Owners of small lawns want the grass kept short without pushing a machine or emptying a box. We sell garden products online and need a robotic lawn mower that runs on a battery, finds the lawn's edge by our buried signal wire, and leaves the clippings on the lawn. We expect to sell 15,000 a year.

The mower goes to the customer by courier and is set up by one person. Parcels and returns must travel as ordinary goods, without dangerous-goods handling. Customers must be able to change the battery and the cutter without tools, and replace damaged outer parts with a screwdriver. The battery must stay in place if the mower is turned over.

It lives outdoors, in rain, sun and wet clippings. Children and pets may come near it, so it must stop when it is bumped, lifted, tilted or opened. It must also trim close to walls on at least one side.

| Target | Limit |
|---|---|
| Width × length × height | at most 600 × 720 × 340 mm |
| Mass with battery | at most 20 kg |
| Cutting width | 200 mm |
| Cutting height | 20 to 80 mm, stepless, set by hand |
| Rotary cutter speed | 5,800 rpm |
| Uncut strip along a wall, better side | at most 60 mm |
| Slope | 15° |
| Running time | 2.5 h at 115 W mean draw |
| Supply | 24 V; our 30 V, 1 A adapter, 5.5 × 2.1 mm plug |
| Our charging station | two pins 48 mm apart, 153 mm above the lawn, centred 47 mm left of the mower's middle |
| Cutter at rest after a stop or lift | within 2 s |
| Water | IPX4 |
| Safety standard | IEC 60335-2-107 |

# The design

## What the lawn and the courier ask

I plan for 18.5 kg. On 15° the slope pulls with 18.5 × 9.81 × sin 15° = 47 N. Soft grass adds about a tenth of the weight, 18 N, so the wheels must push with 65 N.

Three other loads matter:

- **Kerb:** at 0.52 m/s the mower carries ½ × 18.5 × 0.52² = 2.5 J. If the structure and turf give 16 mm, the caster sees a peak of about 310 N.
- **Grounded deck:** I estimate that a third of the weight, 60.5 N, rests on the caster, 413 mm ahead of the axle. If the deck's outer edge carries it instead, 250 mm ahead, it takes 60.5 × 413 / 250 = 100 N.
- **Overturned mower:** the 9.1 kg battery pack hangs with 89 N on its two clips.

## Where the weight and the cutter go

| Choice | Taken | Rejected, and why |
|---|---|---|
| Cutter position | 138 mm right of centre | Central in a 600 mm body: leaves (600 − 200) / 2 = 200 mm uncut |
| Support | Two driven rear wheels, one front caster | Four driven wheels: two more 0.95 kg motors bring 20.4 kg before wheels, which is over the limit, and they scrub the turf in turns |
| Battery | Two sealed lead blocks made for electric bikes, 8.4 kg | Lithium: about 2 kg, but a 288 Wh pack ships as dangerous goods |
| Bump sensing | The whole hood floats | Nose bar: misses knocks on the flanks |
| Height setting | The deck moves | Moving the wheels: three supports and both drives must rise together |

The blade reaches 238 mm to the right, 10 mm past the tyre. The skirt ends near 283 mm, which leaves a strip of about 45 mm.

The blocks' centre lies 50 mm ahead of the axle. With the caster's contact at 413 mm, 88% of their weight presses on the drive wheels.

## Climbing on two wheels

Each wheel needs 32.5 N × 0.105 m = 3.4 N m. If one wheel must do all the work, it needs 6.8 N m. A 52 mm planetary gear motor gives 8 N m at 47 rpm, which is 0.52 m/s on a 105 mm radius.

The gear motor should not carry the wheel. A separate 12 mm shaft runs in two 6001 bearings, and the motor's 10 mm hexagon floats in a 10.3 mm socket, passing only torque. With three times the mower's weight, 544 N, on one wheel 25 mm outside the outer bearing, that bearing takes 544 × 43 / 18 = 1.30 kN. This is a little over half its static rating.

The caster turns and drops in two plain bushes. When the nose is lifted, the stem falls 10 mm and takes a magnet from its sensor. Two ribs under the front floor carry kerb knocks back from its sleeve. The 310 N, 63 mm below it, put 209 N/mm² on the 9.84 mm stem, about where soft 304 yields: it needs work-hardened wire.

## A blade that rises and comes off by hand

A 150 W motor drives the 200 mm blade directly: 150 W / 607 rad/s = 0.25 N m, its rating at 5,800 rpm. A belt would add a wearing part in wet clippings.

The blade sits on an acetal hub with two squeeze tabs. Its hooks catch on seats that fall outward, so a pull on the blade draws them in.

Deck and motor slide on two 12 mm rods. A screw of 3 mm lead moves them through 60 mm in 20 turns. Its lead angle is about 5°, so the thread holds by friction, and a squeezed O-ring stops the knob creeping. The rods stand on a 4 mm steel foot. A grounded deck edge loads it with 100 N × 0.2 m = 20 N m at the tub's edge.

## Everything that must stop it

The hood gives way 10 mm back and 5 mm forward on slotted brackets and rubber posts. Two magnets move off Hall sensors that are offset in different directions, so no push escapes both. A rubber buffer meets the hood before its pins reach the ends of their slots.

The carry handle tips against two springs at a pull estimated at 10 N, before it lifts the mower. STOP is a closed contact, so a broken lead also stops the machine. The blade motor brakes through 0.68 ohm.

## Pieces for 15,000 a year

This volume supports moulds and press tools. Large mouldings have 3 mm walls. Stiff ones have rounded inside corners.

| Pieces | Material | Process and what it asks |
|---|---|---|
| Hood, vent, nose bezel, pack lid and grip, control panel, wheel discs | ASA, for sunlight | Injection moulding; slides for the hood's nose window and pin holes |
| Chassis, cover, pack case, caster wheel, wheel caps | PP | Injection moulding; draft; slides for the chassis's drive seats and the lugs on the pack case's sides |
| Deck, motor carrier, wheel rims | PP-GF30 | Injection moulding; carrier bores reamed together |
| Carry handle, bearing housings, caster fork | PA6-GF30 | Injection moulding; bearing seats bored in one chucking |
| Blade hub, knob; height nut | Acetal | Moulded; turned |
| Tyres | TPE | Moulded over the rims |
| Display window; keypads | PC; silicone | Moulded |
| Hood posts, buffer | EPDM | Rubber moulding |
| Blade | C45 | Stamped, hardened, ground |
| Blade coupling | Sintered steel | Pressed; no side features |
| Guide foot; bridge | S355; galvanised DX51D | Stamped flat |
| Pivot brackets | Stainless 304 | Stamped, bent |
| Height screw, caster stem, rain electrodes | Stainless 304 | Cold-headed |
| Wheel shafts, guide rods | Stainless 303 | Turned |
| Pack contacts; nose contacts and pack clips | Phosphor bronze; stainless 301 | Strip, blanked and formed |
| Handle springs | Stainless 304 | Coiled |
| Gaskets, pads | Foam, EPDM | Die-cut |
| Circuit boards | FR4 | Etched and populated |

Motors, batteries, bearings, seals, display, sockets, magnets and fasteners are bought.

## Leads across moving and wet joints

Power runs from the pack through a 30 A and a 20 A fuse on 2.5 mm² leads. The blade motor's lead arches over 195 mm from a sealed socket to a clip on the motor carrier, and bends on 28 mm or more through the full travel. The cover's leads have loops long enough to plug in with the cover 130 mm above the tub.

## Building and mending it

1. Build the spindles and drive units, screw them to the chassis, and fit the caster.
2. Build the height adjuster on the bench. The rods stand in the carrier while their screws are tightened, so they take its pitch.
3. Fit adjuster, deck, coupling, boards and coils.
4. Equip the cover, plug it in and close it on its gasket.
5. Fit handle, wheels and hood, then pack and blade.

The gear motor comes off its housing with four screws, without a press. Four clipped pins hold the hood. The wheel's M6 screw has a cross recess, as a hex socket would want a hex key. By hand I count on 3 N m, which clamps the washer on the shaft's end with 3 / (0.2 × 0.006) = 2,500 N, over four times the 544 N above. The wheel keeps 0.2 mm of play behind the washer.

A spring clip on each side holds the pack, in line with the blocks' centre. Their tabs reach 15 mm out past the pack's rim. With the hood open, each thumb presses one down and out, at an estimated 20 N, while the fingers lift the rim.

## Check against the brief

| Target | Verdict |
|---|---|
| Size | Met: about 530 × 645 × 300 mm |
| Mass | Planned: 18.5 of 20 kg; the pieces have to be summed and the first mower weighed |
| Cutting width and height | Met: 200 mm; 20 to 80 mm |
| Cutter speed | Met at rated load: 5,800 rpm |
| Uncut strip | Met: about 45 mm |
| Slope | Torque met: 6.8 N m on one wheel, and the motor gives 8; grip to be tested, as the drive tyres need a friction of about 0.55 |
| Running time | Met on paper with new blocks: they give 12 Ah in 2 h, which makes 12 × 24 / 115 = 2.5 h. Common gel blocks of this size reach 12 Ah only over 20 hours, and I would expect about 1.7 h from them. The sum leaves nothing over for cold or ageing, so the running time has to be tested |
| Supply and adapter | Met: 2 × 12 = 24 V; socket 5.5 × 2.1 mm for 30 V, 1 A |
| Charging station | Met in place: sockets at 48 mm pitch and the stated place. The pins must reach about 28 mm in; the buyer has yet to give their length |
| Cutter stop | To be tested; estimate 1.5 s |
| IPX4, IEC 60335-2-107 | To be tested. At the highest cut the side guard is 72 mm above the lawn and 16 mm outside the blade's circle: a foot's reach must be worked out first |
| Signal wire; clippings | Two pickup coils fitted, to be tested on the buyer's wire; the open deck drops the clippings |
| Set-up by one person | To be tried: lifts of 9.1 kg for the pack and 9.4 kg for the rest |
| Ordinary goods | Met only if the maker proves the blocks non-spillable and the pack's studs are covered against a short; that cover isn't in the model yet |
| Tool-free changes | Met for the blade, by its squeeze tabs; the pack's clips need the hand test below |
| Outer parts changed with a screwdriver | Met for hood and vent. Missed for the caster's fork: its stem's circlip needs pliers, so an E-clip must replace it. The wheels and their discs come off with one cross-recessed M6 screw each; test that a hand screwdriver can tighten it and undo it against its thread lock |
| Stop when bumped, lifted, tilted or opened | Sensors fitted for each; to be tested |
| Pack held upside down | Met on paper: 89 / 2 = 45 N on each clip, which takes 80 N. A single clip at the pack's front would be overloaded, and would let the rear tip until it jams in its well. Test that the two clips hold the pack, and that two hands can free them and lift it. Not held in a dropped parcel |

These weak spots stay open:

- The pack clips suit the pack's 89 N, not ten times that, so the packaging must hold the pack in transit.
- The grip lies behind the pack's centre, so the pack hangs nose-down when lifted.
- At the lowest cut the side guard is 12 mm above the lawn and will ground on bumps.
- The drives brake only by shorting their motors, so creep on a slope needs a test; if they creep, they need a brake.
- The buffer's stopping distance at full speed also needs a test; if it is too long, the buffer must be stiffer.

## Tests that hold up release

The test of the pack clips holds up release, as a 9.1 kg pack could work loose above someone's feet. So does the test of the running time, as still bigger blocks would need a bigger well. The cutter stop, the stop sensors, IPX4 and the safety standard hold it up too, as children may come near. The wheel screws are bought parts, and their test can follow before the first delivery.

design.py (build123d, millimetres) builds the pieces and their assembly, and ends with product, the parts list, where each made piece names the folder of its shop programs. Its other words: bodies: what moves as one, the first standing still; joins: how the copies of a body hold; joints: a tree, each at 0 in the pose drawn; holds_by: the pair that keeps a setting, or hand, or load; loose: taken away before the rest moves; lifted: off the floor for this move; flexible: thin and springy; stops: copies that meet at the end of a range; couples: gears, screws, belts and cables; rolls: how it runs on the floor; springs: their two ends; cables: drawn only; order: each copy with the way it comes from, and how far; show: about six seconds of the product at work; comes_out: pulls right out; along: threaded on before the wire is fixed; bends: pressed aside as the other moves; yearly: how many are made in a year; spec: the ratings, loads, sizes and flows of such a product; turn: leaves its place by turning; drives: what moves each axis. Part 1 of 4:

FILE: design.py
"""Robotic lawn mower, 200 mm cut. x runs to the mower's left, y to the rear, z up; the drive axle lies over the origin."""
import math
from functools import cache
from itertools import accumulate

from build123d import *


WALL = 3  # of the large mouldings
DRAFT = 1.5
CORNER_R, ROOT_R = WALL / 2, 0.8  # of the stiff mouldings' inside corners: between walls, and at the roots of ribs and bosses
AXLE_Z = 105

# ---------------------------------------------------------------- hood
HEM_Z, LEDGE_Z, LEDGE_W = 83, 131, 8  # lower edge of the skirt; the ledge above it
CROWN = [(-480, 184), (-455, 202), (-400, 232), (-330, 261), (-230, 288), (-140, 298), (-80, 297), (-20, 290), (40, 278), (100, 261), (170, 235)]  # y, z on the centre line
CROWN_FALL = 0.00045  # the top drops by this times x squared
APEX_Y = -105
# Stations from nose to tail: foot of the wall x, y; height of the shoulder; crease between top and chamfer x, y
STATIONS = [
    (0, -481, 174, 0, -455), (50, -479, 174, 42, -453), (100, -472, 175, 82, -447), (132, -464, 176, 106, -440),
    (152, -456, 178, 119, -433), (167, -444, 182, 128, -424), (179, -429, 188, 135, -412), (188, -414, 194, 141, -399),
    (197, -397, 200, 146, -383), (210, -367, 211, 154, -355), (227, -312, 227, 163, -304), (234, -250, 239, 167, -245),
    (232, -195, 245, 166, -192), (225, -150, 247, 164, -149), (218, -115, 246, 162, -115), (214, -75, 244, 161, -77),
    (211, -10, 239, 163, -15), (210, 55, 231, 167, 48), (210, 104, 222, 171, 98), (209, 137, 216, 174, 127),
    (200, 151, 216, 168, 140), (176, 155, 220, 148, 143), (135, 155, 224, 113, 143), (95, 155, 226, 80, 143)]
# On the right the ledge widens to a shelf over the deck. By station: its outer edge x, y, z, and the height at which it meets the wall
SHELF = {4: (157, -462, 129, 131), 5: (177, -451, 129, 133), 6: (200, -447, 128, 137), 7: (222, -440, 127, 141), 8: (236, -419, 127, 146),
         9: (254, -378, 127, 153), 10: (273, -316, 127, 163), 11: (281, -250, 127, 168), 12: (280, -197, 127, 167), 13: (270, -154, 127, 162),
         14: (245, -117, 128, 152), 15: (225, -75, 129, 138)}
BLENDS = (4.5, 1.5, 6, 12)  # how far the blends reach at the skirt's edge, the wall's foot, the shoulder and the crease
ARCH = [(-122, 60), (-118, 105), (-114, 145), (-100, 184), (-74, 208), (-37, 222), (9, 226), (55, 219), (97, 208), (137, 198)]  # y, z of the wheel arch
FENDER_X, FENDER_TAPER, FENDER_END = 217, 0.05, 139  # its lip over the axle; how fast it closes in toward the tail; where it ends
TAIL_X, TAIL_Z = 181, 208  # the tail's lower edge stays clear of the cover as the hood opens
SLOT_W, SLOT_Y = 238, -137  # the slot for battery pack and control panel, open to the rear
SLOT_RIM = [(-150, 281), (-80, 280), (-20, 273), (40, 261), (100, 243), (142, 203)]  # y, z of the lower edge of its rim
SCOOP_X, SCOOP_Y, SCOOP_A, SCOOP_B, SCOOP_H = -82, -322, 61.5, 108, 18.5  # centre, half axes and height of the air scoop
SCOOP_FOOT_R = 5  # its blend into the hood's top
SCOOP_FLANK, SCOOP_CREASE = (1.06, -0.34), [(0.915, 0.48), (0.895, 0.555), (0.86, 0.61)]  # rings: share of its size, share of its height
SCOOP_TOP = [(0.7, 0.79), (0.4, 0.94), (0.1, 1)]
VENT_A, VENT_Z, VENT_WALL, MOUTH = 62, 240, 2, (53, 7.5)
VENT_SCREWS = [(-152, -318), (-12, -322)]
BEZEL_AT, BEZEL_TURN, BEZEL_LEAN = (47, -478.3, 153), 4.6, 2.5
BEZEL_W, BEZEL_H, BEZEL_T, SOCKET_PITCH, SOCKET_DEPTH, NOSE_R, HOOK_Z = 102, 27, 2.6, 48, 9.5, 540, -3.05
PIVOT_Y, PIVOT_Z, PIVOT_D, STAY_Y = 130, 193, 8, 98  # the pivot pins, and the stay pins ahead of them
CHEEKS, PIN_HEAD_X, PIN_GRIP = (138.2, 147.8), 149.4, 12.8  # a cheek on each side of a bracket holds its pins in double shear
FLOAT, HOOD_OPENS = (-5, 10), 60  # the hood gives way so far forward and back at a bump, and opens so far
POSTS, POST_TOP = [(-98, -386), (98, -386)], 212
HOOD_MAGNETS, HOOD_MAGNET_Z, HOOD_MAGNET = [(-62, -392), (62, -392)], 183, (15, 5)
SENSOR_ASIDE = 6  # each magnet's sensor lies so far inward and back: their two fields fall off at right angles, so no push escapes both
BUFFER_X, BUFFER_Z, BUFFER_L, BUFFER_D, BUFFER_STEM = -24, 150, 32, 22, 8

# ---------------------------------------------------------------- chassis and cover
RIM_Z, FRONT_FLOOR_Z, REAR_FLOOR_Z = 176, 130, 66
TUB = [(75, -443, 40), (160, -345, 50), (160, 130, 24), (-160, 130, 24), (-160, -150, 24), (-52, -150, 20), (-52, -356, 20), (-128, -356, 14), (-128, -398, 30), (-75, -443, 40)]
KEEL = [(-470, FRONT_FLOOR_Z), (-154, FRONT_FLOOR_Z, 8), (-151, REAR_FLOOR_Z, 10), (62, REAR_FLOOR_Z, 30), (122, 140, 30), (134, 190), (-470, 190)]  # its underside in y, z
FLANGE_W, GROOVE_W, GROOVE_H, GASKET_H = 13.5, 4.4, 2.7, 4
GASKET_EDGES = (0.15, GROOVE_W - 0.15)  # inner and outer, from the tub's wall
FLANGE_Z = RIM_Z - GROOVE_H - WALL
COVER_TOP = RIM_Z + WALL
COVER_SCREWS = [(x, y, 1 if x > 0 else -1, 0) for x in (-169, 169) for y in (-100, 62)] + [(169, -215, 1, 0), (169, -320, 1, 0), (120, -405, 0.76, -0.65), (47, -452, 0, -1),
                (-50, -452, 0, -1), (-107, -427.6, -0.65, -0.76), (-95, -347, 0, 1), (-61, -295, -1, 0), (-61, -195, -1, 0), (-115, -159, 0, -1), (-126, 139, 0, 1), (126, 139, 0, 1)]  # x, y and the way out
HANDLE_Z, HANDLE_X, HANDLE_FRONT, HANDLE_END, HANDLE_H, ARM_W = 86, 72, 82, 149, 20, 22
HANDLE_PIVOT, HANDLE_PIN_D, HANDLE_TIPS, FIN_X, HANDLE_GRIP = (112, 76), 6, 15, 13.3, 29.8  # y, z of its pins; it tips so far before it lifts the mower; the fins on both sides of an arm
POD_Y, POD_Z, POD_BOARD_Z = 88, 90, 96.6  # a pod of the tub over each arm's front end; the right one holds the handle's sensor
SPRING_Y, SPRING_D, SPRING_WIRE, SPRING_L, SPRING_FREE, SPRING_BOSS_D = 121, 8, 1, 24, 30, 13
BRACKET_X, BRACKET_T = 144, 2
BRACKET_SCREWS = [(129.5, 96), (129.5, 114)]
COILS = [(-92, -396), (92, -380)]
BOARD_AT, BOARD_W, BOARD_L, BOARD_T = (74, -260, 143), 150, 150, 1.6
BOARD_HOLES = [(x, y) for x in (-70, 70) for y in (-70, 70)] + [(8, 70), (8, -6)]
HEADERS = {"blade": (-50, 60), "battery": (-5, 62), "right drive": (24, 66), "left drive": (50, 66), "right encoder": (69, 54), "left encoder": (69, 37),
           "handle": (69, 21), "loom": (68, -6), "socket": (-69, 11), "nose": (-69, -1), "coils": (14, -69)}  # the pins of the main board's plugs
BUZZER_AT = (-18, -60)
SENSOR_W, SENSOR_L, SENSOR_PITCH, SENSOR_Z = 34, 20, 26, 171
FUSE_AT, CHARGE_AT, LEAD_SOCKET_AT, LEAD_SOCKET_D = (133, -90), (-135, 66), (-26, -190), 21
DRAINS, DRAIN_D, DRAIN_SEAL = [(0, -102), (0, 30)], 12.4, (30, 6, 4.45, 12)  # one at each end of the battery well; its foam washer: diameter, thickness free and squeezed, hole
NOSE_BOLT_Y, NOSE_CONTACT_Y, NOSE_CRANK, STRIP_T = -426, -454, 18, 0.6
LIMITER_D = 6  # brass sleeves carry the clamping force and the current of each terminal through its wall

# ---------------------------------------------------------------- drive wheels: sizes along the axle, from the centre line
MOTOR_X, MOTOR_D, MOTOR_L, MOTOR_PCD = 136, 52, 126, 43
SEAT_X, SEAT_D, SEAT_PCD, SEAT_T, SEAT_SEAL_D, SEAT_SEAL_T = 168, 58, 76, 4, 64, 3
BEARING_X, BEARING_W, SEAL_X, HEX_X, HEX_AF, SHAFT_END = (159, 177), 8, 190.5, 200, 10, 219.2
WHEEL_X, WHEEL_W, TREAD_R, DRUM_R, RIM_R = 228, 44, 100.5, 96, 87.5
LUGS, LUG_SLANT = 24, 40
DISC_R, CAP_R, DISC_PCD, WEB_Z = 64, 31, 96, -13

# ---------------------------------------------------------------- mowing deck
BLADE_AT, BLADE_D, BLADE_W, BLADE_T, BLADE_Z = (-138, -275), 200, 34, 2, 45
CUT_LOW, CUT_HIGH, LEAD = 20, 80, 3
BLADE_SCREW_R, BLADE_MOTOR_PCD, BLADE_MOTOR_L, DECK_SCREW_R, DECK_PILOT_D = 24, 45, 109, 38, 61
WING_ANGLE, WING_L, WING_W, WING_END, WING_ROOT, BEVEL_ANGLE, BEVEL_L = 25, 36, 10, 4, 2, 30, 55
DECK_Z, GUARD_Z, ROOF_Z = 42, 37, 86
DECK = [(-116, 113, 42), (-116, -27, 4), (-108, -31, 4), (-88, -114, 20), (-58, -139, 20), (30, -139, 50), (114, -62, 80), (114, 113, 100)]  # about the blade's axis
CHAMBER_D = 214
GUIDE_X, GUIDE_Y, GUIDE_L, ROD_D, FOOT_T, PLATE_T, COLLAR_T, FLANGE_T = 50, 45, 35, 12, 4, 2.5, 3, 1  # the height screw's collar; the flange of a bush
SLIDER_Z = FRONT_FLOOR_Z + FLANGE_T + BLADE_Z - CUT_LOW
BRIDGE_Z = SLIDER_Z + GUIDE_L + CUT_HIGH - BLADE_Z + COLLAR_T + FLANGE_T
FOOT_SCREWS = [(x, y) for x in (49, 77) for y in (-42, 0, 42)]  # from the height screw
SCREW_GROOVE = (7, 1.5, 0.95)  # for E-clip DIN 6799 7: diameter, height above the guide foot, width
NUT_Z = FRONT_FLOOR_Z + SCREW_GROOVE[1] + 0.9 + BLADE_Z - CUT_LOW
LEAD_CLIP_AT = (25, 48, SLIDER_Z + GUIDE_L)  # the screw of the clip that holds the motor's lead

# ---------------------------------------------------------------- caster
CASTER_AT, TRAIL, CASTER_R, CASTER_HALF, CASTER_DROP = (27, -427), 14, 40, 32.7, 10
FORK_TOP, FORK_X, STEM_TOP = 100, 37.5, 165
SLEEVE_Z, SLEEVE_D = (104, 150), 12
BRACE_ASIDE, BRACE_T, BRACE_END = 7, 2.8, -150  # two ribs under the front floor, from the sleeve back to the floor's step

# ---------------------------------------------------------------- battery pack
BLOCK = (98, 151, 95)  # sealed lead block for electric bikes, 12 V, 12 Ah in 2 h; the case takes blocks that are 2 larger each way
BLOCK_Y, CASE_Z, CASE_TOP, CASE_WALL, UPSTAND = -50, 149, 252, 2.5, 3.5
WELL_Z, SUMP_Z, SHELF_FROM = 141, 137, (56, 24)  # the contacts stand on two shelves, from x, y to the well's rear corners, above its floor
CASE = [(-103.3, -128.3, 4), (103.3, -128.3, 4), (103.3, 42, 4), (-103.3, 42, 4)]
PACK_X, PACK_NOSE, PACK_FRONT, GRIP_FRONT, PACK_REAR, LID_DECK = 115, -133.5, -126, -18, 51, 258.5
LID_RIBS, GRIP_RIBS, RIB_RISE, RIB_SINK, CROWN_R = 5, 2, 3.2, 6.5, 1100
GRIP_RELIEF = 0.5
PACK_SCREWS = [(s * 110.3, y) for y in (-108, -2, 30) for s in (-1, 1)]
STUDS, STUD_SEAT_Z, CONTACT_REACH, FEET_Z = [(-45, 34.5), (45, 34.5)], CASE_Z + 6, 30, CASE_Z - 3.5
CASE_DRAINS = [(x, y) for x in (-92, 0, 92) for y in (-119, 34)]
PAD_Y, PAD, PAD_ROOM, BACK_PAD_Z = (-100, -42), (180, 20, 8), 5.8, 178  # two over the blocks and one behind them
CLIP_X, CLIP_Z, CLIP_SCREW_Y, LUG_W = 116.3, 188, 12, 16  # a clip on each side, in line with the blocks' centre; its screws lie so far ahead of it and behind
LUG = [(103.5, 205), (103.5, 222), (111, 222), (111, 220)]  # x, z of the lug on each side of the case that a clip's window catches
PACK_FUSE_AT, PACK_FUSE = (70, BLOCK_Y + BLOCK[1] / 2, 196), (7, 12, 36)

# ---------------------------------------------------------------- control panel, in its own sloping plane
PANEL = Plane((0, 100, 237), x_dir=(1, 0, 0), z_dir=(0, math.sin(math.radians(18)), math.cos(math.radians(18))))
PANEL_V, PANEL_H, PANEL_WALL, ISLAND_H, ISLAND_R = (-46, 47), 14, 2.5, 25, 200
DISPLAY_V, WINDOW, WINDOW_R = -12, (88, 32, 1.2), 13
KEYS_U, KEYS_V, KEYS, KEY_BOARD_Z, KEY_HOLE_V = 78, -14, [(-9, 18), (12, 10)], 3.4, 15.5  # keys: place and diameter
PANEL_SCREWS, ISLAND_SCREWS = [(-96, 15), (-38, 18), (38, 18), (96, 15)], [(-44, -16), (44, -16)]
ELECTRODES = [(-8, 19), (8, 19)]
PANEL_SEAL, SEAL_W, SEAL_T = (-106, 106, -38, 26, 6), 5, 3


# ================================================================ shapes that many pieces use
def smooth(table, u):
    """The value at u on a smooth curve through a table of (u, value)."""
    k = max(0, min(len(table) - 2, sum(row[0] <= u for row in table) - 1))
    (u0, v0), (u1, v1) = table[k:k + 2]

    def slope(i):
        if i in (0, len(table) - 1):
            a, b = table[:2] if i == 0 else table[-2:]
            return 2 * (b[1] - a[1]) / (b[0] - a[0]) - slope(1 if i == 0 else i - 1)
        a, b, c = table[i - 1:i + 2]
        return ((b[1] - a[1]) / (b[0] - a[0]) * (c[0] - b[0]) + (c[1] - b[1]) / (c[0] - b[0]) * (b[0] - a[0])) / (c[0] - a[0])

    h = u1 - u0
    t = (u - u0) / h
    return (1 - t) ** 2 * ((1 + 2 * t) * v0 + t * h * slope(k)) + t * t * ((3 - 2 * t) * v1 + (t - 1) * h * slope(k + 1))


def top_z(x, y):
    """Height of the hood's domed top."""
    return smooth(CROWN, y) - CROWN_FALL * x * x


def outline(corners, grow=0, plane=Plane.XY):
    """A closed wire through corners (u, v) or (u, v, radius), counter-clockwise, moved outward by grow."""
    edges, ends = [], []
    for k, corner in enumerate(corners):
        before, at, after = (Vector(*c[:2]) for c in (corners[k - 1], corner, corners[(k + 1) % len(corners)]))
        a, b = (at - before).normalized(), (after - at).normalized()
        turn = math.atan2(a.cross(b).Z, a.dot(b))
        out = Vector(a.Y + b.Y, -a.X - b.X).normalized()
        at += out * (grow / math.cos(turn / 2))
        r = max(corner[2] + grow * math.copysign(1, turn), 0.3) if len(corner) > 2 else 0
        back = r * math.tan(abs(turn) / 2)
        ends.append((at - a * back, at - out * math.copysign(r / math.cos(turn / 2) - r, turn) if r else None, at + b * back))
    for (start, middle, end), following in zip(ends, ends[1:] + ends[:1]):
        if middle is not None:
            edges.append(Edge.make_three_point_arc(*map(plane.from_local_coords, (start, middle, end))))
        if (following[0] - end).length > 1e-6:
            edges.append(Edge.make_line(plane.from_local_coords(end), plane.from_local_coords(following[0])))
    return Wire(edges)


def box_corners(x0, x1, y0, y1, r=0):
    return [(x, y, r) if r else (x, y) for x, y in ((x0, y0), (x1, y0), (x1, y1), (x0, y1))]


def prism(corners, z0, z1, draft=0, grow=0, plane=Plane.XY):
    """The outline at z0, carried to z1 and narrowing on the way by the draft angle."""
    face = Face(outline(corners, grow, plane.offset(z0)))
    if not draft:
        return Solid.extrude(face, plane.z_dir * (z1 - z0))
    return Solid.make_loft([face.outer_wire(), outline(corners, grow - abs(z1 - z0) * math.tan(math.radians(draft)), plane.offset(z1))], ruled=True)


def post(x, y, z0, z1, d, draft=0, plane=Plane.XY):
    """A round post or hole, d across at z0, that narrows toward z1 by the draft angle."""
    base = Plane(plane.from_local_coords((x, y, z0)), x_dir=plane.x_dir, z_dir=plane.z_dir * math.copysign(1, z1 - z0))
    if not draft:
        return Solid.make_cylinder(d / 2, abs(z1 - z0), base)
    return Solid.make_cone(d / 2, d / 2 - abs(z1 - z0) * math.tan(math.radians(draft)), abs(z1 - z0), base)


def block(x0, x1, y0, y1, z0, z1):
    return Solid.make_box(abs(x1 - x0), abs(y1 - y0), abs(z1 - z0), Plane((min(x0, x1), min(y0, y1), min(z0, z1))))


def rib(a, b, z0, z1, thick=2, draft=0.5):
    """A rib from a to b, with its root at z0 and its tip at z1."""
    a, b = Vector(*a), Vector(*b)
    return prism(box_corners(0, (b - a).length, -thick / 2, thick / 2), z0, z1, draft, plane=Plane(a, x_dir=b - a, z_dir=(0, 0, 1)))


def gusset(x, y, u, v, corners, root, tip, thick, draft=0.5):
    """A drafted rib of outline corners (r, z), which stands on (x, y) and points along (u, v)."""
    fin = Plane((x, y, 0), x_dir=(u, v, 0), z_dir=(v, -u, 0))
    return prism(corners, -2, 2, plane=fin) & rib((x, y), (x + 120 * u, y + 120 * v), root, tip, thick, draft)


def turned(corners):
    """A body of revolution about z, from corners (r, z) or (r, z, radius)."""
    return Solid.revolve(Face(outline(corners, plane=Plane.XZ)), 360, Axis.Z)


def skinned(bands, capped=True):
    """A solid whose skin is lofted, band after band, through closed wires."""
    faces = [Face(bands[0][0]), Face(bands[-1][-1])] if capped else []
    for band in bands:
        faces += Shell.make_loft(band, ruled=len(band) == 2).faces()
    return Solid(Shell(faces))


def loop(point_at):
    """A smooth closed wire through the points that point_at gives for the angles of a turn."""
    return Wire([Edge.make_spline([Vector(*point_at(math.tau * k / 32)) for k in range(32)], periodic=True, parameters=list(range(33)))])


def inside_edges(part):
    """The edges at which two faces meet in a sharp inside corner."""
    normals, found = {}, ShapeList()
    for face in part.faces():
        for edge in face.edges():
            normal = face.normal_at(edge @ 0.5)
            other = normals.setdefault(edge, normal)
            if normal.get_angle(other) > 30 and normal.cross(edge % 0.5).dot(other) > 0:
                found.append(edge)
    return found


def coves(part, edges, radius=CORNER_R):
    """Strips that round the inside corners along edges, where a fillet can't pass the seams of a lofted skin. Their margins sink into both walls."""
    faces = {edge: [] for edge in edges}
    for face in part.faces():
        for edge in face.edges():
            faces.get(edge, []).append(face)
    strips = []
    for chain in Wire.combine(edges):
        sections = []
        for link in chain.order_edges():
            count = 2 + round(link.length / 15)
            for t in ((1 - math.cos(math.pi * (k + 0.5) / count)) / 2 if count > 3 else (k + 0.5) / count for k in range(count)):
                p = link @ t
                a, b = (face.normal_at(p) for face in faces[min(edges, key=lambda edge: (edge @ 0.5 - link @ 0.5).length)])
                a, b = (a, b) if a.cross(b).dot(link % t) > 0 else (b, a)
                centre = p + (a + b) * (radius / (1 + a.dot(b)))
                start, middle, end, back = centre - a * (radius + 0.15), centre - (a + b).normalized() * radius, centre - b * (radius + 0.15), p - (a + b) * 0.8
                sections.append(Wire([Edge.make_three_point_arc(start, middle, end), Edge.make_line(end, back), Edge.make_line(back, start)]))
        strips.append(Solid.make_loft(sections if sections[0].center().Y < sections[-1].center().Y else sections[::-1]))  # from front to rear
    return strips


def core(room, radius=CORNER_R):
    """A room that is open below, with the edges round its ceiling rounded."""
    ceiling = [face for face in room.faces() if face.normal_at().Z > 0.3]
    walls = {edge for face in room.faces() - ceiling for edge in face.edges()}
    return room.solid().fillet(radius, [edge for face in ceiling for edge in face.edges() if edge in walls])


def around(radius, count, start=0, x=0, y=0):
    return [(x + radius * math.cos(a), y + radius * math.sin(a)) for a in (math.radians(start + 360 * k / count) for k in range(count))]


FRONT = Plane((0, 0, 0), x_dir=(1, 0, 0), z_dir=(0, -1, 0))  # u = x, v = z, toward the nose
FLANK = Plane.YZ  # u = y, v = z, toward the left
SIDES = (-1, 1)  # right, left


# ================================================================ hood
def hood_section(k, side):
    """The hood's profile at one station, from the hem to the apex: one list of points for each band of the skin."""
    x, y, shoulder_z, crease_x, crease_y = STATIONS[k]
    before = STATIONS[k - 1] if k else (-STATIONS[1][0], STATIONS[1][1])
    after = STATIONS[min(k + 1, len(STATIONS) - 1)]
    out = Vector(after[1] - before[1], before[0] - after[0]).normalized()
    foot, edge = Vector(x, y, LEDGE_Z + 1), Vector(x, y, LEDGE_Z - 2) + out * LEDGE_W
    shoulder = Vector(x, y, shoulder_z) - out * (shoulder_z - LEDGE_Z) * math.tan(math.radians(2.5))
    if side < 0 and k in SHELF:
        edge = Vector(*SHELF[k][:3])
        foot += (shoulder - foot) * ((SHELF[k][3] - LEDGE_Z) / (shoulder_z - LEDGE_Z))
    hem = Vector(edge.X, edge.Y, HEM_Z - 10) + out * 2.5
    crease, apex = Vector(crease_x, crease_y, top_z(crease_x, crease_y)), Vector(0, APEX_Y)

    def on_top(share):
        p = apex + (crease - apex) * share
        return Vector(p.X, p.Y, top_z(p.X, p.Y))

    def belly(a, b, share):
        """The corner that swells a straight run from a to b into an arc."""
        run = b - a
        return (a + b) / 2 + (Vector(0, 0, 1) * run.dot(run) - run * run.Z).normalized() * (run.length * share)

    def arc(a, corner, b):
        return [a * (1 - t) ** 2 + corner * (2 * t * (1 - t)) + b * t * t for t in (0, 0.25, 0.5, 0.75, 1)]

    def toward(a, b, reach):
        return a + (b - a).normalized() * min(reach, 0.8 * (b - a).length)

    shelf, chamfer = belly(edge, foot, 0.001 * (foot - edge).length), belly(shoulder, crease, 0.1)
    start = 1 - BLENDS[3] / math.hypot(crease_x, crease_y - APEX_Y)
    skirt_blend = toward(edge, hem, BLENDS[0]), edge, toward(edge, shelf, BLENDS[0])
    foot_blend = toward(foot, shelf, BLENDS[1]), foot, toward(foot, shoulder, BLENDS[1])
    shoulder_blend = toward(shoulder, foot, BLENDS[2]), shoulder, toward(shoulder, chamfer, BLENDS[2])
    crease_blend = toward(crease, chamfer, BLENDS[3]), crease, on_top(start)
    bands = [[hem, skirt_blend[0]], arc(*skirt_blend), arc(skirt_blend[2], shelf, foot_blend[0]), arc(*foot_blend), [foot_blend[2], shoulder_blend[0]],
             arc(*shoulder_blend), arc(shoulder_blend[2], chamfer, crease_blend[0]), arc(*crease_blend), [on_top(start - (start - 0.04) * i / 8) for i in range(9)]]
    return [[Vector(side * p.X, p.Y, p.Z) for p in band] for band in bands]


@cache
def hood_dome(inset):
    """The hood's main form as a solid, inset from its outer skin."""
    sections = [hood_section(k, -1) for k in range(len(STATIONS) - 1, 0, -1)] + [hood_section(k, 1) for k in range(len(STATIONS))]
    sizes = [len(band) - 1 for band in sections[0]]
    net = [[p for band in bands for p in band[:-1]] + [bands[-1][-1]] for bands in sections]
    feet = [Vector(bands[4][0].X, bands[4][0].Y) for bands in sections]
    steps = [0, *accumulate((b - a).length for a, b in zip(feet, feet[1:]))]
    rings = []
    for j in range(len(net[0])):
        skin = Edge.make_spline([row[j] for row in net], parameters=steps)
        points = []
        for row, step in zip(net, steps):
            back, on = row[j] - row[max(j - 1, 0)], row[min(j + 1, len(row) - 1)] - row[j]
            up = back + on if 0 in (back.length, on.length) else back / back.length ** 2 + on / on.length ** 2
            p = row[j] - Vector(skin.geom_adaptor().DN(step, 1)).cross(up).normalized() * inset
            points.append(Vector(p.X, p.Y, HEM_Z - 10 - inset if j == 0 else top_z(0, APEX_Y) - inset if j == len(row) - 1 else p.Z))
        rings.append(Wire([Edge.make_spline(points, parameters=steps), Edge.make_line(points[-1], points[0])]))
    return skinned([rings[first:first + size + 1] for first, size in zip([0, *accumulate(sizes)], sizes)])


def arch_wire(x, grow, tail, taper=0):
    """The wheel arch in a plane that passes the axle at x, moved outward by grow and closed at y = tail."""
    points = []
    for k, (y, z) in enumerate(ARCH):
        (y0, z0), (y1, z1) = ARCH[max(k - 1, 0)], ARCH[min(k + 1, len(ARCH) - 1)]
        points.append(Vector(x, y, z) + Vector(0, z0 - z1, y1 - y0).normalized() * grow)
    steps = [0, *accumulate(math.dist(a, b) for a, b in zip(ARCH, ARCH[1:]))]
    end = points[-1]
    corners = [end, Vector(x, tail, end.Z - 0.04 * (tail - end.Y)), Vector(x, tail + 8, 20), Vector(x, points[0].Y - 2, 20), points[0]]
    points, corners = ([p - Vector(taper * p.Y, 0, 0) for p in row] for row in (points, corners))
    return Wire([Edge.make_spline(points, parameters=steps), *(Edge.make_line(a, b) for a, b in zip(corners, corners[1:]))])


def arch_tunnel(grow=0):
    relief = prism([(-TAIL_X - 16, 170), (TAIL_X + 16, 170), (TAIL_X, TAIL_Z), (-TAIL_X, TAIL_Z)], -100, -290, grow=grow, plane=FRONT)
    return Solid.extrude(Face(arch_wire(-400, grow, 300)), (800, 0, 0)).fuse(relief)


def fender(side, inset):
    """The lip that stands out round a wheel arch."""
    lean = Plane((side * FENDER_X, 0, 215), z_dir=(side, FENDER_TAPER, math.tan(math.radians(1.5))))
    wires = [arch_wire(side * (FENDER_X - depth), grow - 1.1 * inset, FENDER_END + 12, side * FENDER_TAPER) for depth, grow in ((28, 21), (12, 14), (3, 9.5), (-8, 2.5))]
    return Solid.make_loft(wires).split(lean.offset(-inset), keep=Keep.BOTTOM) & block(-300, 300, -200, FENDER_END - inset, HEM_Z - 5 - inset, 300)


def scoop(inset):
    def ring(size, height):
        def point(t):
            x, y = SCOOP_X + (SCOOP_A * size - inset * size) * math.cos(t), SCOOP_Y + (SCOOP_B * size - inset * size) * math.sin(t)
            flat = size < 0.2
            rise = (SCOOP_H - 0.07 * (y - SCOOP_Y - 11) * (not flat)) * height - inset * max(height, 0.5)
            slope = top_z(SCOOP_X, SCOOP_Y) + 0.074 * (x - SCOOP_X) + 0.28 * (y - SCOOP_Y)
            return x, y, (slope + 0.5 if flat else top_z(x, y)) + rise
        return loop(point)

    flank, crease, top = ring(*SCOOP_FLANK), [ring(*r) for r in SCOOP_CREASE], [ring(*r) for r in SCOOP_TOP]
    sole = loop(lambda t: (SCOOP_X + (SCOOP_A + 4 - inset) * math.cos(t), SCOOP_Y + (SCOOP_B + 6 - inset) * math.sin(t), 170 - inset))
    mouth = Plane((0, SCOOP_Y + inset / 2, 262), x_dir=(1, 0, 0), z_dir=(0, 1, -0.06))
    return skinned([[sole, flank], [flank, crease[0]], crease, [crease[-1], *top]]).split(mouth, keep=Keep.TOP)


def vent_plan(t, grow=0):
    return SCOOP_X + (VENT_A + grow) * math.cos(t), SCOOP_Y - 6 + (17 + grow) * math.sin(t) + 6 * math.cos(t) ** 2


def slot_rim(grow, lift=0):
    """The slot and grow more to each side, down to the lower edge of its rim."""
    points = [Vector(-200, y, z + lift) for y, z in SLOT_RIM]
    corners = [points[-1], Vector(-200, 320, 190), Vector(-200, 320, 400), Vector(-200, SLOT_RIM[0][0], 400), points[0]]
    above = Solid.extrude(Face(Wire([Edge.make_spline(points), *(Edge.make_line(a, b) for a, b in zip(corners, corners[1:]))])), (400, 0, 0))
    return above & prism(box_corners(-SLOT_W / 2, SLOT_W / 2, SLOT_Y, 310, 4), 330, 180, 0.6, grow + 0.5)


def bezel_plane():
    turn, lean = math.radians(BEZEL_TURN), math.radians(BEZEL_LEAN)
    return Plane(BEZEL_AT, x_dir=(math.cos(turn), math.sin(turn), 0), z_dir=(math.sin(turn), -math.cos(turn), math.tan(lean)))


def oval(w, h, u=0):
    return box_corners(u - w / 2, u + w / 2, -h / 2, h / 2, h / 2 - 0.5)


def nose_window(grow=0):
    """The bezel's opening, drawn straight out to the front."""
    return Solid.extrude(Face(outline(oval(BEZEL_W - 3.6, BEZEL_H - 4), grow, bezel_plane())).translate((0, 12, 0)), (0, -90, 0))


def by_the_slot(edges):
    return edges.filter_by_position(Axis.X, -TAIL_X + 5, TAIL_X - 5).filter_by_position(Axis.Y, SLOT_Y - 10, 200)


def make_hood():
    with BuildPart() as room:
        add(hood_dome(WALL))
        add([scoop(WALL), *(fender(side, WALL) for side in SIDES)])
        add(slot_rim(WALL), mode=Mode.SUBTRACT)
    with BuildPart() as fittings:
        for side in SIDES:
            cheek = prism([(66, 266), (STAY_Y - 12, PIVOT_Z - 10.5, 9), (PIVOT_Y + 7.5, PIVOT_Z - 10.5, 10), (150, TAIL_Z), (150, 266)], side * 130, side * 160, plane=FLANK)
            add([cheek & rib((side * x, 60), (side * x, 160), 266, 180, 4) for x in CHEEKS])
        for x, y in POSTS:
            add(post(x, y, 250, POST_TOP, 19, 1))
            add(post(x, y, POST_TOP, 255, 13.6, 1), mode=Mode.SUBTRACT)
        for x, y in VENT_SCREWS:
            add(post(x, y, 275, VENT_Z + 2.5, 7.4, 0.7))
            add(post(x, y, VENT_Z, 276, 2.4, 0.5), mode=Mode.SUBTRACT)
        (d, high), z = HOOD_MAGNET, HOOD_MAGNET_Z
        for x, y in HOOD_MAGNETS:
            add(post(x, y, 245, z, d + 4.6, 0.5))
            add([post(x, y, z, z + high, d + 0.2), post(x, y, z + high, 246, d - 0.8, 0.5)], mode=Mode.SUBTRACT)
        add(hood_dome(WALL / 2), mode=Mode.INTERSECT)
    with BuildPart() as hood:
        add(hood_dome(0))
        add([scoop(0), *(fender(side, 0) for side in SIDES)])
        add(room.part, mode=Mode.SUBTRACT)
        add(block(-400, 400, -600, 300, 0, HEM_Z), mode=Mode.SUBTRACT)
        add(arch_tunnel(), mode=Mode.SUBTRACT)
        add(prism(box_corners(-SLOT_W / 2, SLOT_W / 2, SLOT_Y, 310, 4), 330, 180, 1, 0.8), mode=Mode.SUBTRACT)
        add(nose_window(), mode=Mode.SUBTRACT)
        add(fittings.part)
        corners = inside_edges(hood.part).filter_by_position(Axis.Z, HOOD_MAGNET_Z + 10, 300)
        lips = [edge for edge in corners if abs(edge.center().X) > 200 and edge.length > 24]
        fillet(lips + [edge for edge in corners if edge.center().Y < SCOOP_Y - 40 and edge.length > 24], CORNER_R)  # along the arches' lips, and round the sockets
        fillet([edge for edge in inside_edges(hood.part) if any(3 < math.dist(tuple(edge @ 0.5)[:2], boss) < 4.5 for boss in VENT_SCREWS)], ROOT_R)
        corners = ShapeList(edge for edge in inside_edges(hood.part) if edge.length > 5)
        roots = by_the_slot(corners)  # under the slot's edge, and at the cheeks
        bends = ShapeList(edge for edge in roots if edge.center().Y < 0 and edge.length < 24)
        scoop_foot = (corners - roots).sort_by(SortBy.LENGTH)[-1:]
        add(coves(hood.part, [edge for edge in roots if edge not in bends]) + coves(hood.part, bends) + coves(hood.part, scoop_foot, SCOOP_FOOT_R))
        add(Solid.extrude(Face(loop(lambda t: (*vent_plan(t, 0.4), 235))), (0, 0, 70)), mode=Mode.SUBTRACT)
        add([post(y, PIVOT_Z, -160, 160, PIVOT_D + 0.1, plane=FLANK) for y in (PIVOT_Y, STAY_Y)], mode=Mode.SUBTRACT)
    return hood.part


def in_mouth(t, back=0, longer=0):
    """A point of the sloping face that spans the vent's mouth: at angle t along its middle line, and back from that line."""
    x, y = SCOOP_X + (MOUTH[0] + longer) * math.cos(t), SCOOP_Y - 9.5 + 5 * math.cos(t) ** 2 + back
    return Vector(x, y, top_z(x, y) + 4.5 + 0.6 * back + 3 * math.sin(t) ** 2)


def vent_rings(inset):
    """Base, shoulder, brow and mouth of the vent, inset from its outer skin."""
    def height(t):
        back = max(math.sin(t), 0)
        return 3.8 + (SCOOP_H - 3) * back ** 1.3

    def mouth(t):
        return in_mouth(t, MOUTH[1] * math.sin(t)) + Vector(0, 0, VENT_WALL / 2 - inset)

    def edge(t, grow, drop):
        x, y = vent_plan(t, grow - inset)
        return Vector(x, y, top_z(*vent_plan(t)) + height(t) - drop - inset)

    return [loop(lambda t: (*vent_plan(t, 0.3 - inset), VENT_Z - 2)), loop(lambda t: edge(t, -0.3, 1.6)), loop(lambda t: edge(t, -1.4, 0.2)),
            loop(lambda t: (edge(t, -1.4, -1.2) + mouth(t)) / 2 + Vector(0, 0, 0.6)), loop(mouth)]


def make_vent():
    outer, inner = vent_rings(0), vent_rings(VENT_WALL)
    bands = [outer[:2], outer[1:3], outer[2:], [outer[-1], inner[-1]], [inner[-1], inner[1]], [inner[1], inner[0]], [inner[0], outer[0]]]
    slat = [Wire.make_polygon([in_mouth(math.acos(k / 6), back, 0.8) + Vector(0, 0, rise) for back, rise in box_corners(-1.4, 1.4, -0.7, 0.7)]) for k in range(-6, 7, 2)]
    with BuildPart() as vent:
        add(skinned(bands, capped=False))
        split(bisect_by=Plane.XY.offset(VENT_Z))
        fillet(inside_edges(vent.part), VENT_WALL / 2)
        add(Solid.make_loft(slat))
        for x, y in VENT_SCREWS:  # ears
            root = SCOOP_X + math.copysign(VENT_A - 1.5, x - SCOOP_X)
            add(prism(box_corners(min(root, x - 5), max(root, x + 5), min(y - 4.5, SCOOP_Y - 3), y + 4.5, 1), VENT_Z, VENT_Z + 2.5))
            add(post(x, y, VENT_Z, VENT_Z + 3, 3.2), mode=Mode.SUBTRACT)
    return vent.part


def nose_curve(z):
    """The round of the nose, whose crown lies at z in the bezel's coordinates."""
    return post(0, z - NOSE_R, -80, 80, 2 * NOSE_R, plane=FRONT)


def make_nose_bezel():
    """Two funnels lead a dock's pins to the contacts. z points out of the nose."""
    sockets = [side * SOCKET_PITCH / 2 for side in SIDES]
    with BuildPart() as bezel:
        add(prism(oval(BEZEL_W, BEZEL_H), -3, BEZEL_T + 1, 2, 0.1))
        add(nose_curve(0.05), mode=Mode.SUBTRACT)
        add([prism(oval(BEZEL_W - 4.5 - SOCKET_PITCH, BEZEL_H - 4.5, u), 0.3, -SOCKET_DEPTH, 0.7) for u in sockets])
        add(nose_curve(BEZEL_T), mode=Mode.INTERSECT)
        for u in sockets:
            add([prism(oval(46.8, 20, u), BEZEL_T, 0, 25), prism(oval(45, 18.2, u), BEZEL_T, -SOCKET_DEPTH, 2.5)], mode=Mode.SUBTRACT)
            for side in SIDES:
                hook = [(side * 10.8, -2), (side * 12.1, -2), (side * 12.1, -4.6), (side * 10.8, -9)]  # catches behind the hood's wall
                add(prism(hook[::-side], u - 5, u + 5, plane=FLANK) & nose_curve(HOOK_Z))
    return bezel.part


def make_hood_post():
    """Rubber, tight on the cover's spigot and in the hood's socket: it carries the hood's nose, and bends at a bump."""
    high = POST_TOP - COVER_TOP
    with BuildPart() as rubber:
        add(turned([(5.7, 0), (11, 0), (9, high, 1), (7, high), (6.8, high + 10, 2), (3.2, high + 10), (3.8, high - 4), (5.3, 13), (5.5, 12)]))
    return rubber.part


def make_nose_buffer():
    """Rubber of 70 Shore A, buttoned into the tub's front wall: with the posts it stops a bump before the pins reach the ends of their slots. z points out of the wall."""
    r, stem = BUFFER_D / 2, BUFFER_STEM / 2
    with BuildPart() as buffer:
        add(turned([(0, -9), (2.5, -9), (stem + 0.8, -4), (stem + 0.8, -WALL), (stem, -WALL), (stem, 0), (r + 1, 0), (r - 1, BUFFER_L, 3), (0, BUFFER_L)]))
    return buffer.part


def buffer_plane():
    lean = math.radians(DRAFT)
    return Plane((BUFFER_X, TUB[0][1] + (RIM_Z - BUFFER_Z) * math.tan(lean), BUFFER_Z), x_dir=(1, 0, 0), z_dir=(0, -math.cos(lean), -math.sin(lean)))


BRACKET_RISE = PIVOT_Z - COVER_TOP
BRACKET_FOOT = [(133.5, 149, 3), (133.5, 133, 4), (121, 120.5, 4), (121, 82, 3)]  # its free corners in x, y; it runs on under the slot, past a screw of the cover
BRACKET_EAR = [(82, 39, 8), (98, 57, 8), (128, 57, 8), (136, 49, 8), (142, 29, 8), (149, 17, 6)]  # its corners in y, z
STAY_TOP = BRACKET_RISE + (PIVOT_Y - STAY_Y) * math.sin(math.radians(HOOD_OPENS)) + PIVOT_D / 2
STAY_LEDGE = STAY_TOP - PIVOT_D - 0.4
STAY_WINDOW = [(88.5, 9.4, 2), (112.5, 9.4, 2), (112.5, 26, 2), (116, STAY_LEDGE, 1), (125, STAY_LEDGE, 3), (125, STAY_TOP, 4), (104, STAY_TOP, 4), (88.5, 28, 2)]  # y, z
BRACKET_HOLE, BRACKET_SLOT, SLOT_MID_Y = 4.5, (FLOAT[1] - FLOAT[0] - 0.2, PIVOT_D + 0.2), PIVOT_Y + sum(FLOAT) / 2


def make_pivot_bracket(side=1):
    """Its slot lets the hood float. The top of its window stops the open hood, and pushed back the hood rests on the window's ledge."""
    rear, (toe, front, _) = BRACKET_FOOT[0][1], BRACKET_FOOT[-1]
    outside = BRACKET_X + BRACKET_T
    with BuildPart() as bracket:
        add(prism([(toe, 0), (outside, 0, 2 * BRACKET_T), (outside, 60), (BRACKET_X, 60), (BRACKET_X, BRACKET_T, BRACKET_T), (toe, BRACKET_T)], -80, -155, plane=FRONT))
        add(prism([*BRACKET_EAR, (rear, -1), (front, -1)][::-1], 100, 160, plane=FLANK), mode=Mode.INTERSECT)
        add(prism([*BRACKET_FOOT, (160, front), (160, rear)], -1, 60), mode=Mode.INTERSECT)
        with BuildSketch(FLANK.offset(BRACKET_X)):
            with Locations((SLOT_MID_Y, BRACKET_RISE)):
                SlotCenterToCenter(*BRACKET_SLOT)
        extrude(amount=BRACKET_T, mode=Mode.SUBTRACT)
        add(prism(STAY_WINDOW, BRACKET_X, outside, plane=FLANK), mode=Mode.SUBTRACT)
        add([post(x, y, 0, BRACKET_T, BRACKET_HOLE) for x, y in BRACKET_SCREWS], mode=Mode.SUBTRACT)
    return bracket.part if side > 0 else mirror(bracket.part, Plane.YZ)


def make_left_pivot_bracket():
    return make_pivot_bracket(1)


def make_right_pivot_bracket():
    return make_pivot_bracket(-1)


# ================================================================ chassis
def tub_form(inset):
    """The chassis tub as a solid, inset from its outside."""
    pods = [prism(box_corners(s * HANDLE_X - 22, s * HANDLE_X + 22, 60, POD_Y + 15, 5), POD_Z + inset, 130, -DRAFT, -inset) for s in SIDES]
    return (prism(TUB, RIM_Z, REAR_FLOOR_Z - 5, DRAFT, -inset) & prism(KEEL, -200, 200, grow=-inset, plane=FLANK)).fuse(*pods)


def handle_stop_z():
    """The rim of the spring's boss, which the tipped handle meets."""
    (y, z), tip = HANDLE_PIVOT, math.radians(HANDLE_TIPS)
    return z + (HANDLE_Z - z + (SPRING_Y + SPRING_BOSS_D / 2 - y) * math.sin(tip)) / math.cos(tip)


def handle_holes():
    return [post(*HANDLE_PIVOT, s * (HANDLE_X - 17), s * (HANDLE_X + 17), HANDLE_PIN_D + 0.2, plane=FLANK) for s in SIDES]


def axle_plane(side):
    """Its z runs outward along the drive axle, from the centre line."""
    return Plane((0, 0, AXLE_Z), x_dir=(0, side, 0), z_dir=(side, 0, 0))


def foot_screws():
    return [(BLADE_AT[0] + GUIDE_X + x, BLADE_AT[1] + y) for x, y in FOOT_SCREWS]


def nose_bolts():
    return [(BEZEL_AT[0] + side * SOCKET_PITCH / 2 - NOSE_CRANK, NOSE_BOLT_Y) for side in SIDES]


def buffer_hole():
    return post(0, 0, 1, -WALL - 1, BUFFER_STEM, plane=buffer_plane())


PIPE_TOP = SUMP_Z - WALL - DRAIN_SEAL[2]


def make_drain_gasket():
    """Closed-cell foam, squeezed by over a quarter between the battery well and a standpipe."""
    with BuildPart() as gasket:
        with BuildSketch():
            Circle(DRAIN_SEAL[0] / 2)
            Circle(DRAIN_SEAL[3] / 2, mode=Mode.SUBTRACT)
        extrude(amount=DRAIN_SEAL[1])
    return gasket.part

def make_chassis(drilled=True):
    floor, boss_z, (cx, cy) = FRONT_FLOOR_Z + WALL, RIM_Z - 16, CASTER_AT
    seats = [axle_plane(side) for side in SIDES]
    board_posts = [(BOARD_AT[0] + u, BOARD_AT[1] + v) for u, v in BOARD_HOLES]
    pod_posts = [(-HANDLE_X + u, POD_Y) for u, v in SENSOR_HOLES]
    fin = [(70, 82), (HANDLE_PIVOT[0] - 8, 66.5, 10), (HANDLE_PIVOT[0] + 10, 66.5, 9), (SPRING_Y + 2, 142), (70, 142)]
    with BuildPart() as tub:
        add(tub_form(0))
        # flange, with the gasket's groove and the cover's bosses
        add(prism(TUB, FLANGE_Z, FLANGE_Z + WALL, grow=FLANGE_W))
        add(prism(TUB, FLANGE_Z + WALL, RIM_Z, grow=GROOVE_W + 2).cut(prism(TUB, FLANGE_Z + WALL, RIM_Z, grow=GROOVE_W)))
        add([post(x, y, FLANGE_Z + WALL, RIM_Z, 8) for x, y, u, v in COVER_SCREWS] + [post(x, y, FLANGE_Z, boss_z, 8.4, 1) for x, y, u, v in COVER_SCREWS]
            + [rib((x - 3 * u, y - 3 * v), (x - 11 * u, y - 11 * v), FLANGE_Z, boss_z + 2) for x, y, u, v in COVER_SCREWS])
        # seats of the drive units
        add([post(0, 0, 155, SEAT_X - 0.8 * SEAT_SEAL_T, SEAT_D + 7.2, 1, seat) for seat in seats] + [post(u, v, 155, SEAT_X, 9.4, 1, seat) for seat in seats for u, v in around(SEAT_PCD / 2, 4, 45)])
        # fins for the handle's pins, and bosses that hold its springs and stop it
        for x in (s * HANDLE_X for s in SIDES):
            add([prism(fin, x + s * FIN_X - 3, x + s * FIN_X + 3, plane=FLANK) & rib((x + s * FIN_X, 60), (x + s * FIN_X, 135), 142, 60, 3.9) for s in SIDES])
            add([post(x, SPRING_Y, handle_stop_z(), FLANGE_Z - 2, SPRING_BOSS_D, -0.5), rib((x - FIN_X, SPRING_Y - 2), (x + FIN_X, SPRING_Y - 2), 142, handle_stop_z() + 4, 2.8)])
            add([post(x, SPRING_Y, 85, HANDLE_Z + SPRING_L, SPRING_D + 1.4, 0.5), post(x, SPRING_Y, HANDLE_Z + SPRING_L, 150, SPRING_D - 1.4, 0.5).cut(tub_form(0.5))], mode=Mode.SUBTRACT)
        # ribs that brace the caster's sleeve when its wheel meets a kerb
        add([rib((x, cy), (x, BRACE_END), FRONT_FLOOR_Z + 1, SLEEVE_Z[0] + 2, BRACE_T) for x in (cx + s * BRACE_ASIDE for s in SIDES)])
        add(tub_form(WALL), mode=Mode.SUBTRACT)
        add([post(x, y, POD_Z + 1, z, 6.4, 1) for x, y in pod_posts for z in (POD_BOARD_Z, HANDLE_Z + 0.8)])
        # ribs across both floors
        add([rib((-156, y), (156, y), REAR_FLOOR_Z + 2, REAR_FLOOR_Z + 14) for y in (-115, -55, 45)] + [rib((x, -135), (x, 45), REAR_FLOOR_Z + 2, REAR_FLOOR_Z + 9) for x in (-70, 70)]
            + [rib((-49.5, y), (157.5, y), floor - 1, floor + 5) for y in (-180, -250, -335)] + [rib((x, y), (x, -158), floor - 1, floor + 4.5) for x, y in ((cx, cy + 8), (110, -380))])
        # gussets behind the guide foot, the handle and the caster
        add([gusset(-50.3, y, 1, 0, [(0, floor - 1), (45, floor - 1), (44, floor + 14), (0, RIM_Z - 9)], floor - 1, RIM_Z - 8, 2.4) for x, y in foot_screws()[:3]]
            + [gusset(side * (HANDLE_X - 27), 44.5, 0, 1, [(0, 60), (85, 60), (85, 164), (0, 79)], REAR_FLOOR_Z, 165, 3.2) & tub_form(WALL / 2) for side in SIDES]
            + [gusset(cx, cy, 0, 1, [(7, floor - 1), (92, floor - 1), (92, floor + 4.8), (7, SLEEVE_Z[1] - 3)], floor - 1, SLEEVE_Z[1], 2.6), rib((cx, cy - 7), (cx, cy - 14), floor - 1, SLEEVE_Z[1] - 3, 2.6)])
        # sleeve of the caster's stem, bosses, coil cups, and the standpipes that drain the battery well
        add([post(cx, cy, FRONT_FLOOR_Z, SLEEVE_Z[0], 19, 1), post(cx, cy, floor, SLEEVE_Z[1], 18.6, 1)] + [post(x, y, REAR_FLOOR_Z + 1, PIPE_TOP, 20.4, 1) for x, y in DRAINS]
            + [gusset(cx, cy, u, v, [(7, SLEEVE_Z[0] + 2), (9.5, SLEEVE_Z[0] + 2), (36, floor - 1), (7, floor - 1)], floor, SLEEVE_Z[0], 2.4) for u, v in ((-0.6, 0.8), (0.6, 0.8))]
            + [post(x, y, floor, floor + 13, 8.8, 1) for x, y in foot_screws()] + [post(x, y, floor, BOARD_AT[2], 6.8, 1) for x, y in board_posts]
            + [post(x, y, floor, floor + 10, 16.4, 1) for x, y in COILS]
            + [rib((x - 8.3, y - 8), (x - 8.3, y + 6), FRONT_FLOOR_Z, FRONT_FLOOR_Z - 1.5) for x, y in nose_bolts()])
        # holes
        add([post(0, 0, SEAT_X, 150, SEAT_D + 1, 0.8, seat) for seat in seats] + [post(u, v, SEAT_X, SEAT_X - 10, 3.5, 0.6, seat) for seat in seats for u, v in around(SEAT_PCD / 2, 4, 45)]
            + [post(x, y, RIM_Z, boss_z + 2.5, 3.5, 0.6) for x, y, u, v in COVER_SCREWS] + [post(x, y, POD_BOARD_Z, HANDLE_Z + 2.1, 2.3) for x, y in pod_posts]
            + [post(x, y, FRONT_FLOOR_Z, floor + 10.5, 3.5, 0.6) for x, y in foot_screws()] + [post(x, y, floor - 1, BOARD_AT[2], 2.3) for x, y in board_posts]
            + [post(x, y, floor, floor + 10, 11.9) for x, y in COILS] + [post(x, y, FRONT_FLOOR_Z, floor, LIMITER_D - 0.1) for x, y in nose_bolts()]
            + [post(cx, cy, *SLEEVE_Z, SLEEVE_D)] + [post(x, y, REAR_FLOOR_Z, PIPE_TOP, 15.8, 1) for x, y in DRAINS], mode=Mode.SUBTRACT)
        if drilled:
            add([*handle_holes(), buffer_hole()], mode=Mode.SUBTRACT)
    return tub.part


def make_cover_gasket():
    """Closed-cell foam, squeezed by a third."""
    with BuildPart() as gasket:
        add(prism(TUB, 0, GASKET_H, grow=GASKET_EDGES[1]))
        add(prism(TUB, 0, GASKET_H, grow=GASKET_EDGES[0]), mode=Mode.SUBTRACT)
    return gasket.part


def console(inset):
    """The tower of the cover that carries the control panel."""
    return prism(box_corners(-114, 114, 54, 129.5, 9), RIM_Z - inset, 270, DRAFT, -inset).split(PANEL.offset(-inset), keep=Keep.BOTTOM)


def sensor_places():
    """Lift sensor over the caster's stem, and a bump sensor near each of the hood's magnets."""
    return [CASTER_AT, *((x - math.copysign(SENSOR_ASIDE, x), y + SENSOR_ASIDE) for x, y in HOOD_MAGNETS)]


def well(inset):
    """The battery well as a solid, inset from its outside: a sump, with a shelf in each rear corner."""
    (x, y), top = SHELF_FROM, COVER_TOP + 22 if inset else RIM_Z
    shelves = [prism(box_corners(*sorted((s * x, s * 130)), y, 70, 5), WELL_Z - WALL + inset, SUMP_Z - 5, -5, inset - WALL) for s in SIDES]
    return prism(CASE, top, SUMP_Z - WALL + inset, DRAFT, 2.1 if inset else 4.5).cut(*shelves)


def make_cover():
    with BuildPart() as cover:
        add(prism(TUB, RIM_Z - 6, COVER_TOP, 2, FLANGE_W + 3.4))
        add(prism(TUB, RIM_Z - 6, RIM_Z, 2, FLANGE_W + 0.8), mode=Mode.SUBTRACT)  # drip lip
        add(console(0))
        add(console(WALL), mode=Mode.SUBTRACT)
        add([prism(box_corners(x0, x1, 68, 100, 6), 200, 280) for x0, x1 in ((-88, -54), (-34, 34), (54, 88))], mode=Mode.SUBTRACT)  # ways for the panel's leads
        add([post(*tuple(PANEL.from_local_coords((u, v, -1.5)))[:2], 200, 280, d) for spots, d in ((PANEL_SCREWS, 4.8), (ISLAND_SCREWS, 4.1)) for u, v in spots], mode=Mode.SUBTRACT)
        add(prism(box_corners(-14, 14, 112, 121, 4), 200, 280), mode=Mode.SUBTRACT)  # way for the rain electrodes
        # well of the battery pack, with a collar that leads it in
        add(well(0))
        add(prism(CASE, COVER_TOP, COVER_TOP + 22, 0.5, 4.4))
        add(well(WALL), mode=Mode.SUBTRACT)
        add([rib((x, -118), (x, 16), SUMP_Z, CASE_Z, 2.4) for x in (-85, -30, 30, 85)])
        add([post(x, y, SUMP_Z - WALL, PIPE_TOP - 6, DRAIN_D, 1) for x, y in DRAINS])
        add([post(x, y, SUMP_Z, PIPE_TOP - 6, DRAIN_D - 3.6, 1) for x, y in DRAINS], mode=Mode.SUBTRACT)
        for x, y in STUDS:
            bolt = x + math.copysign(CONTACT_REACH, x)
            add(rib((bolt - 6, y - 7.3), (bolt + 6, y - 7.3), WELL_Z, WELL_Z + 1.5))
            add(post(bolt, y, WELL_Z - WALL, WELL_Z, LIMITER_D - 0.1), mode=Mode.SUBTRACT)
        for s, y in [(s, BLOCK_Y + v) for s in SIDES for v in (-CLIP_SCREW_Y, CLIP_SCREW_Y)]:  # seats of the pack's clips
            add([post(s * CLIP_X, y, COVER_TOP, CLIP_Z, 7, 1), rib((s * (CLIP_X + 7), y), (s * (CASE[1][0] + 3.2), y), COVER_TOP, CLIP_Z, 2.4)])
            add(post(s * CLIP_X, y, CLIP_Z, CLIP_Z - 10, 2.4, 0.6), mode=Mode.SUBTRACT)
        add([rib((-47, y), (151, y), RIM_Z, RIM_Z - 5) for y in (-168, -340)] + [rib((x, -340), (x, -168), RIM_Z, RIM_Z - 4.5) for x in (-4, 78)])
        for x, y in POSTS:  # spigots of the hood posts
            add(post(x, y, COVER_TOP, COVER_TOP + 11, 12.4, 1))
            add(post(x, y, RIM_Z, COVER_TOP + 8.5, 7.4, 1), mode=Mode.SUBTRACT)
        add([rib((x - 3.5, y - 4), (x - 3.5, y + 4), RIM_Z, FRONT_FLOOR_Z + WALL + 25.4) for x, y in COILS])  # keep the coils in their cups
        x, y = BOARD_AT[0] + BUZZER_AT[0], BOARD_AT[1] + BUZZER_AT[1]  # a grille lets sound and damp air out, and its collar keeps water off
        add(post(x, y, COVER_TOP, COVER_TOP + 5, 22, 1).cut(post(x, y, COVER_TOP + 5, COVER_TOP, 18.2, 1)))
        add([post(u, v, RIM_Z, COVER_TOP, 4) for u, v in [(x, y), *around(6, 6, 0, x, y)]], mode=Mode.SUBTRACT)
        for side in SIDES:
            add([post(side * x, y, RIM_Z, RIM_Z - 11, 8.6, 1) for x, y in BRACKET_SCREWS])
            add([post(side * x, y, COVER_TOP, RIM_Z - 9, 3.5, 0.6) for x, y in BRACKET_SCREWS], mode=Mode.SUBTRACT)
        for x, y in sensor_places():
            for u in (x - SENSOR_PITCH / 2, x + SENSOR_PITCH / 2):
                add([post(u, y, RIM_Z, SENSOR_Z, 6.4, 1), post(u, y, COVER_TOP, COVER_TOP + 2.2, 6.4, 1)])
                add(post(u, y, SENSOR_Z, COVER_TOP + 0.6, 2.3), mode=Mode.SUBTRACT)
        add([post(x, y, RIM_Z, COVER_TOP, 4.5) for x, y, u, v in COVER_SCREWS], mode=Mode.SUBTRACT)
        add([post(*FUSE_AT, RIM_Z, COVER_TOP, 14), post(*CHARGE_AT, RIM_Z, COVER_TOP, 12.2), post(*LEAD_SOCKET_AT, RIM_Z, COVER_TOP, LEAD_SOCKET_D + 0.2)], mode=Mode.SUBTRACT)
    return cover.part


def make_carry_handle():
    """A pull of 10 N tips it against its springs. That takes the magnet in its right arm away from its sensor, and stops the mower before the wheels leave the ground."""
    x, front, end, low = HANDLE_X + ARM_W / 2, HANDLE_FRONT, HANDLE_END, HANDLE_Z - HANDLE_H
    bow = [(-x, front, 4), (ARM_W - x, front, 4), (ARM_W - x, end - 21, 3), (x - ARM_W, end - 21, 3), (x - ARM_W, front, 4), (x, front, 4), (x, end, 26), (-x, end, 26)]
    with BuildPart() as handle:
        add(prism(bow, low, HANDLE_Z, 2))
        fillet(handle.faces().sort_by(Axis.Z)[-1].edges(), 2.5)
        add(core(prism([(u, v, r + 2 * (v == front)) for u, v, r in bow], low, HANDLE_Z - WALL, 2, -WALL)), mode=Mode.SUBTRACT)
        add([rib((u, end - 19), (u, end - 2), HANDLE_Z - 2, low + 3) for u in (-44, -22, 0, 22, 44)])
        fillet(inside_edges(handle.part), ROOT_R)
        for u in (s * HANDLE_X for s in SIDES):  # a nose that rests on the pod and holds the magnet; the spring's spigot
            add([post(u, POD_Y + 1, HANDLE_Z - 1, POD_Z, 9, 1), post(u, SPRING_Y, HANDLE_Z, HANDLE_Z + 2.5, SPRING_D - 2 * SPRING_WIRE - 0.8, 5)])
            add([post(u, POD_Y + 1, HANDLE_Z - WALL - CORNER_R, POD_Z - 4.2, 6.5, 2), post(u, POD_Y + 1, POD_Z - 4.2, POD_Z - 1.2, 6.15, 0.5), post(u, SPRING_Y, HANDLE_Z - WALL, HANDLE_Z + 0.5, 2.4, 2)], mode=Mode.SUBTRACT)
        add(handle_holes(), mode=Mode.SUBTRACT)
    return handle.part


def make_handle_spring():
    with BuildPart() as spring:
        with BuildSketch():
            Circle(SPRING_D / 2)
            Circle(SPRING_D / 2 - SPRING_WIRE, mode=Mode.SUBTRACT)
        extrude(amount=SPRING_L)
    return spring.part


def strip(path, plan, hole, screws=(0,), windows=()):
    """A spring strip whose lower face follows path (u, z, radius), of outline plan from above, with screw holes in its foot. windows: outlines (v, z) in its upright leg."""
    def above(k):
        here, before, after = Vector(*path[k][:2]), Vector(*path[max(k - 1, 0)][:2]), Vector(*path[min(k + 1, len(path) - 1)][:2])
        a, b = ((p - q).normalized() if (p - q).length else (after - before).normalized() for p, q in ((here, before), (after, here)))
        point = here + Vector(-a.Y - b.Y, a.X + b.X) * (STRIP_T / (1 + a.dot(b)))
        return (point.X, point.Y, path[k][2] - math.copysign(STRIP_T, a.cross(b).Z)) if len(path[k]) > 2 else (point.X, point.Y)

    with BuildPart() as contact:
        add(prism(path + [above(k) for k in reversed(range(len(path)))], -40, 40, plane=FRONT))
        add(prism(plan, -1, 60), mode=Mode.INTERSECT)
        add([post(0, v, 0, STRIP_T, hole) for v in screws] + [prism(window, path[1][0] - 2, path[1][0] + 1, plane=FLANK) for window in windows], mode=Mode.SUBTRACT)
    return contact.part


STRIP_HOLE, CLIP_HOLE = 4.3, 3.2
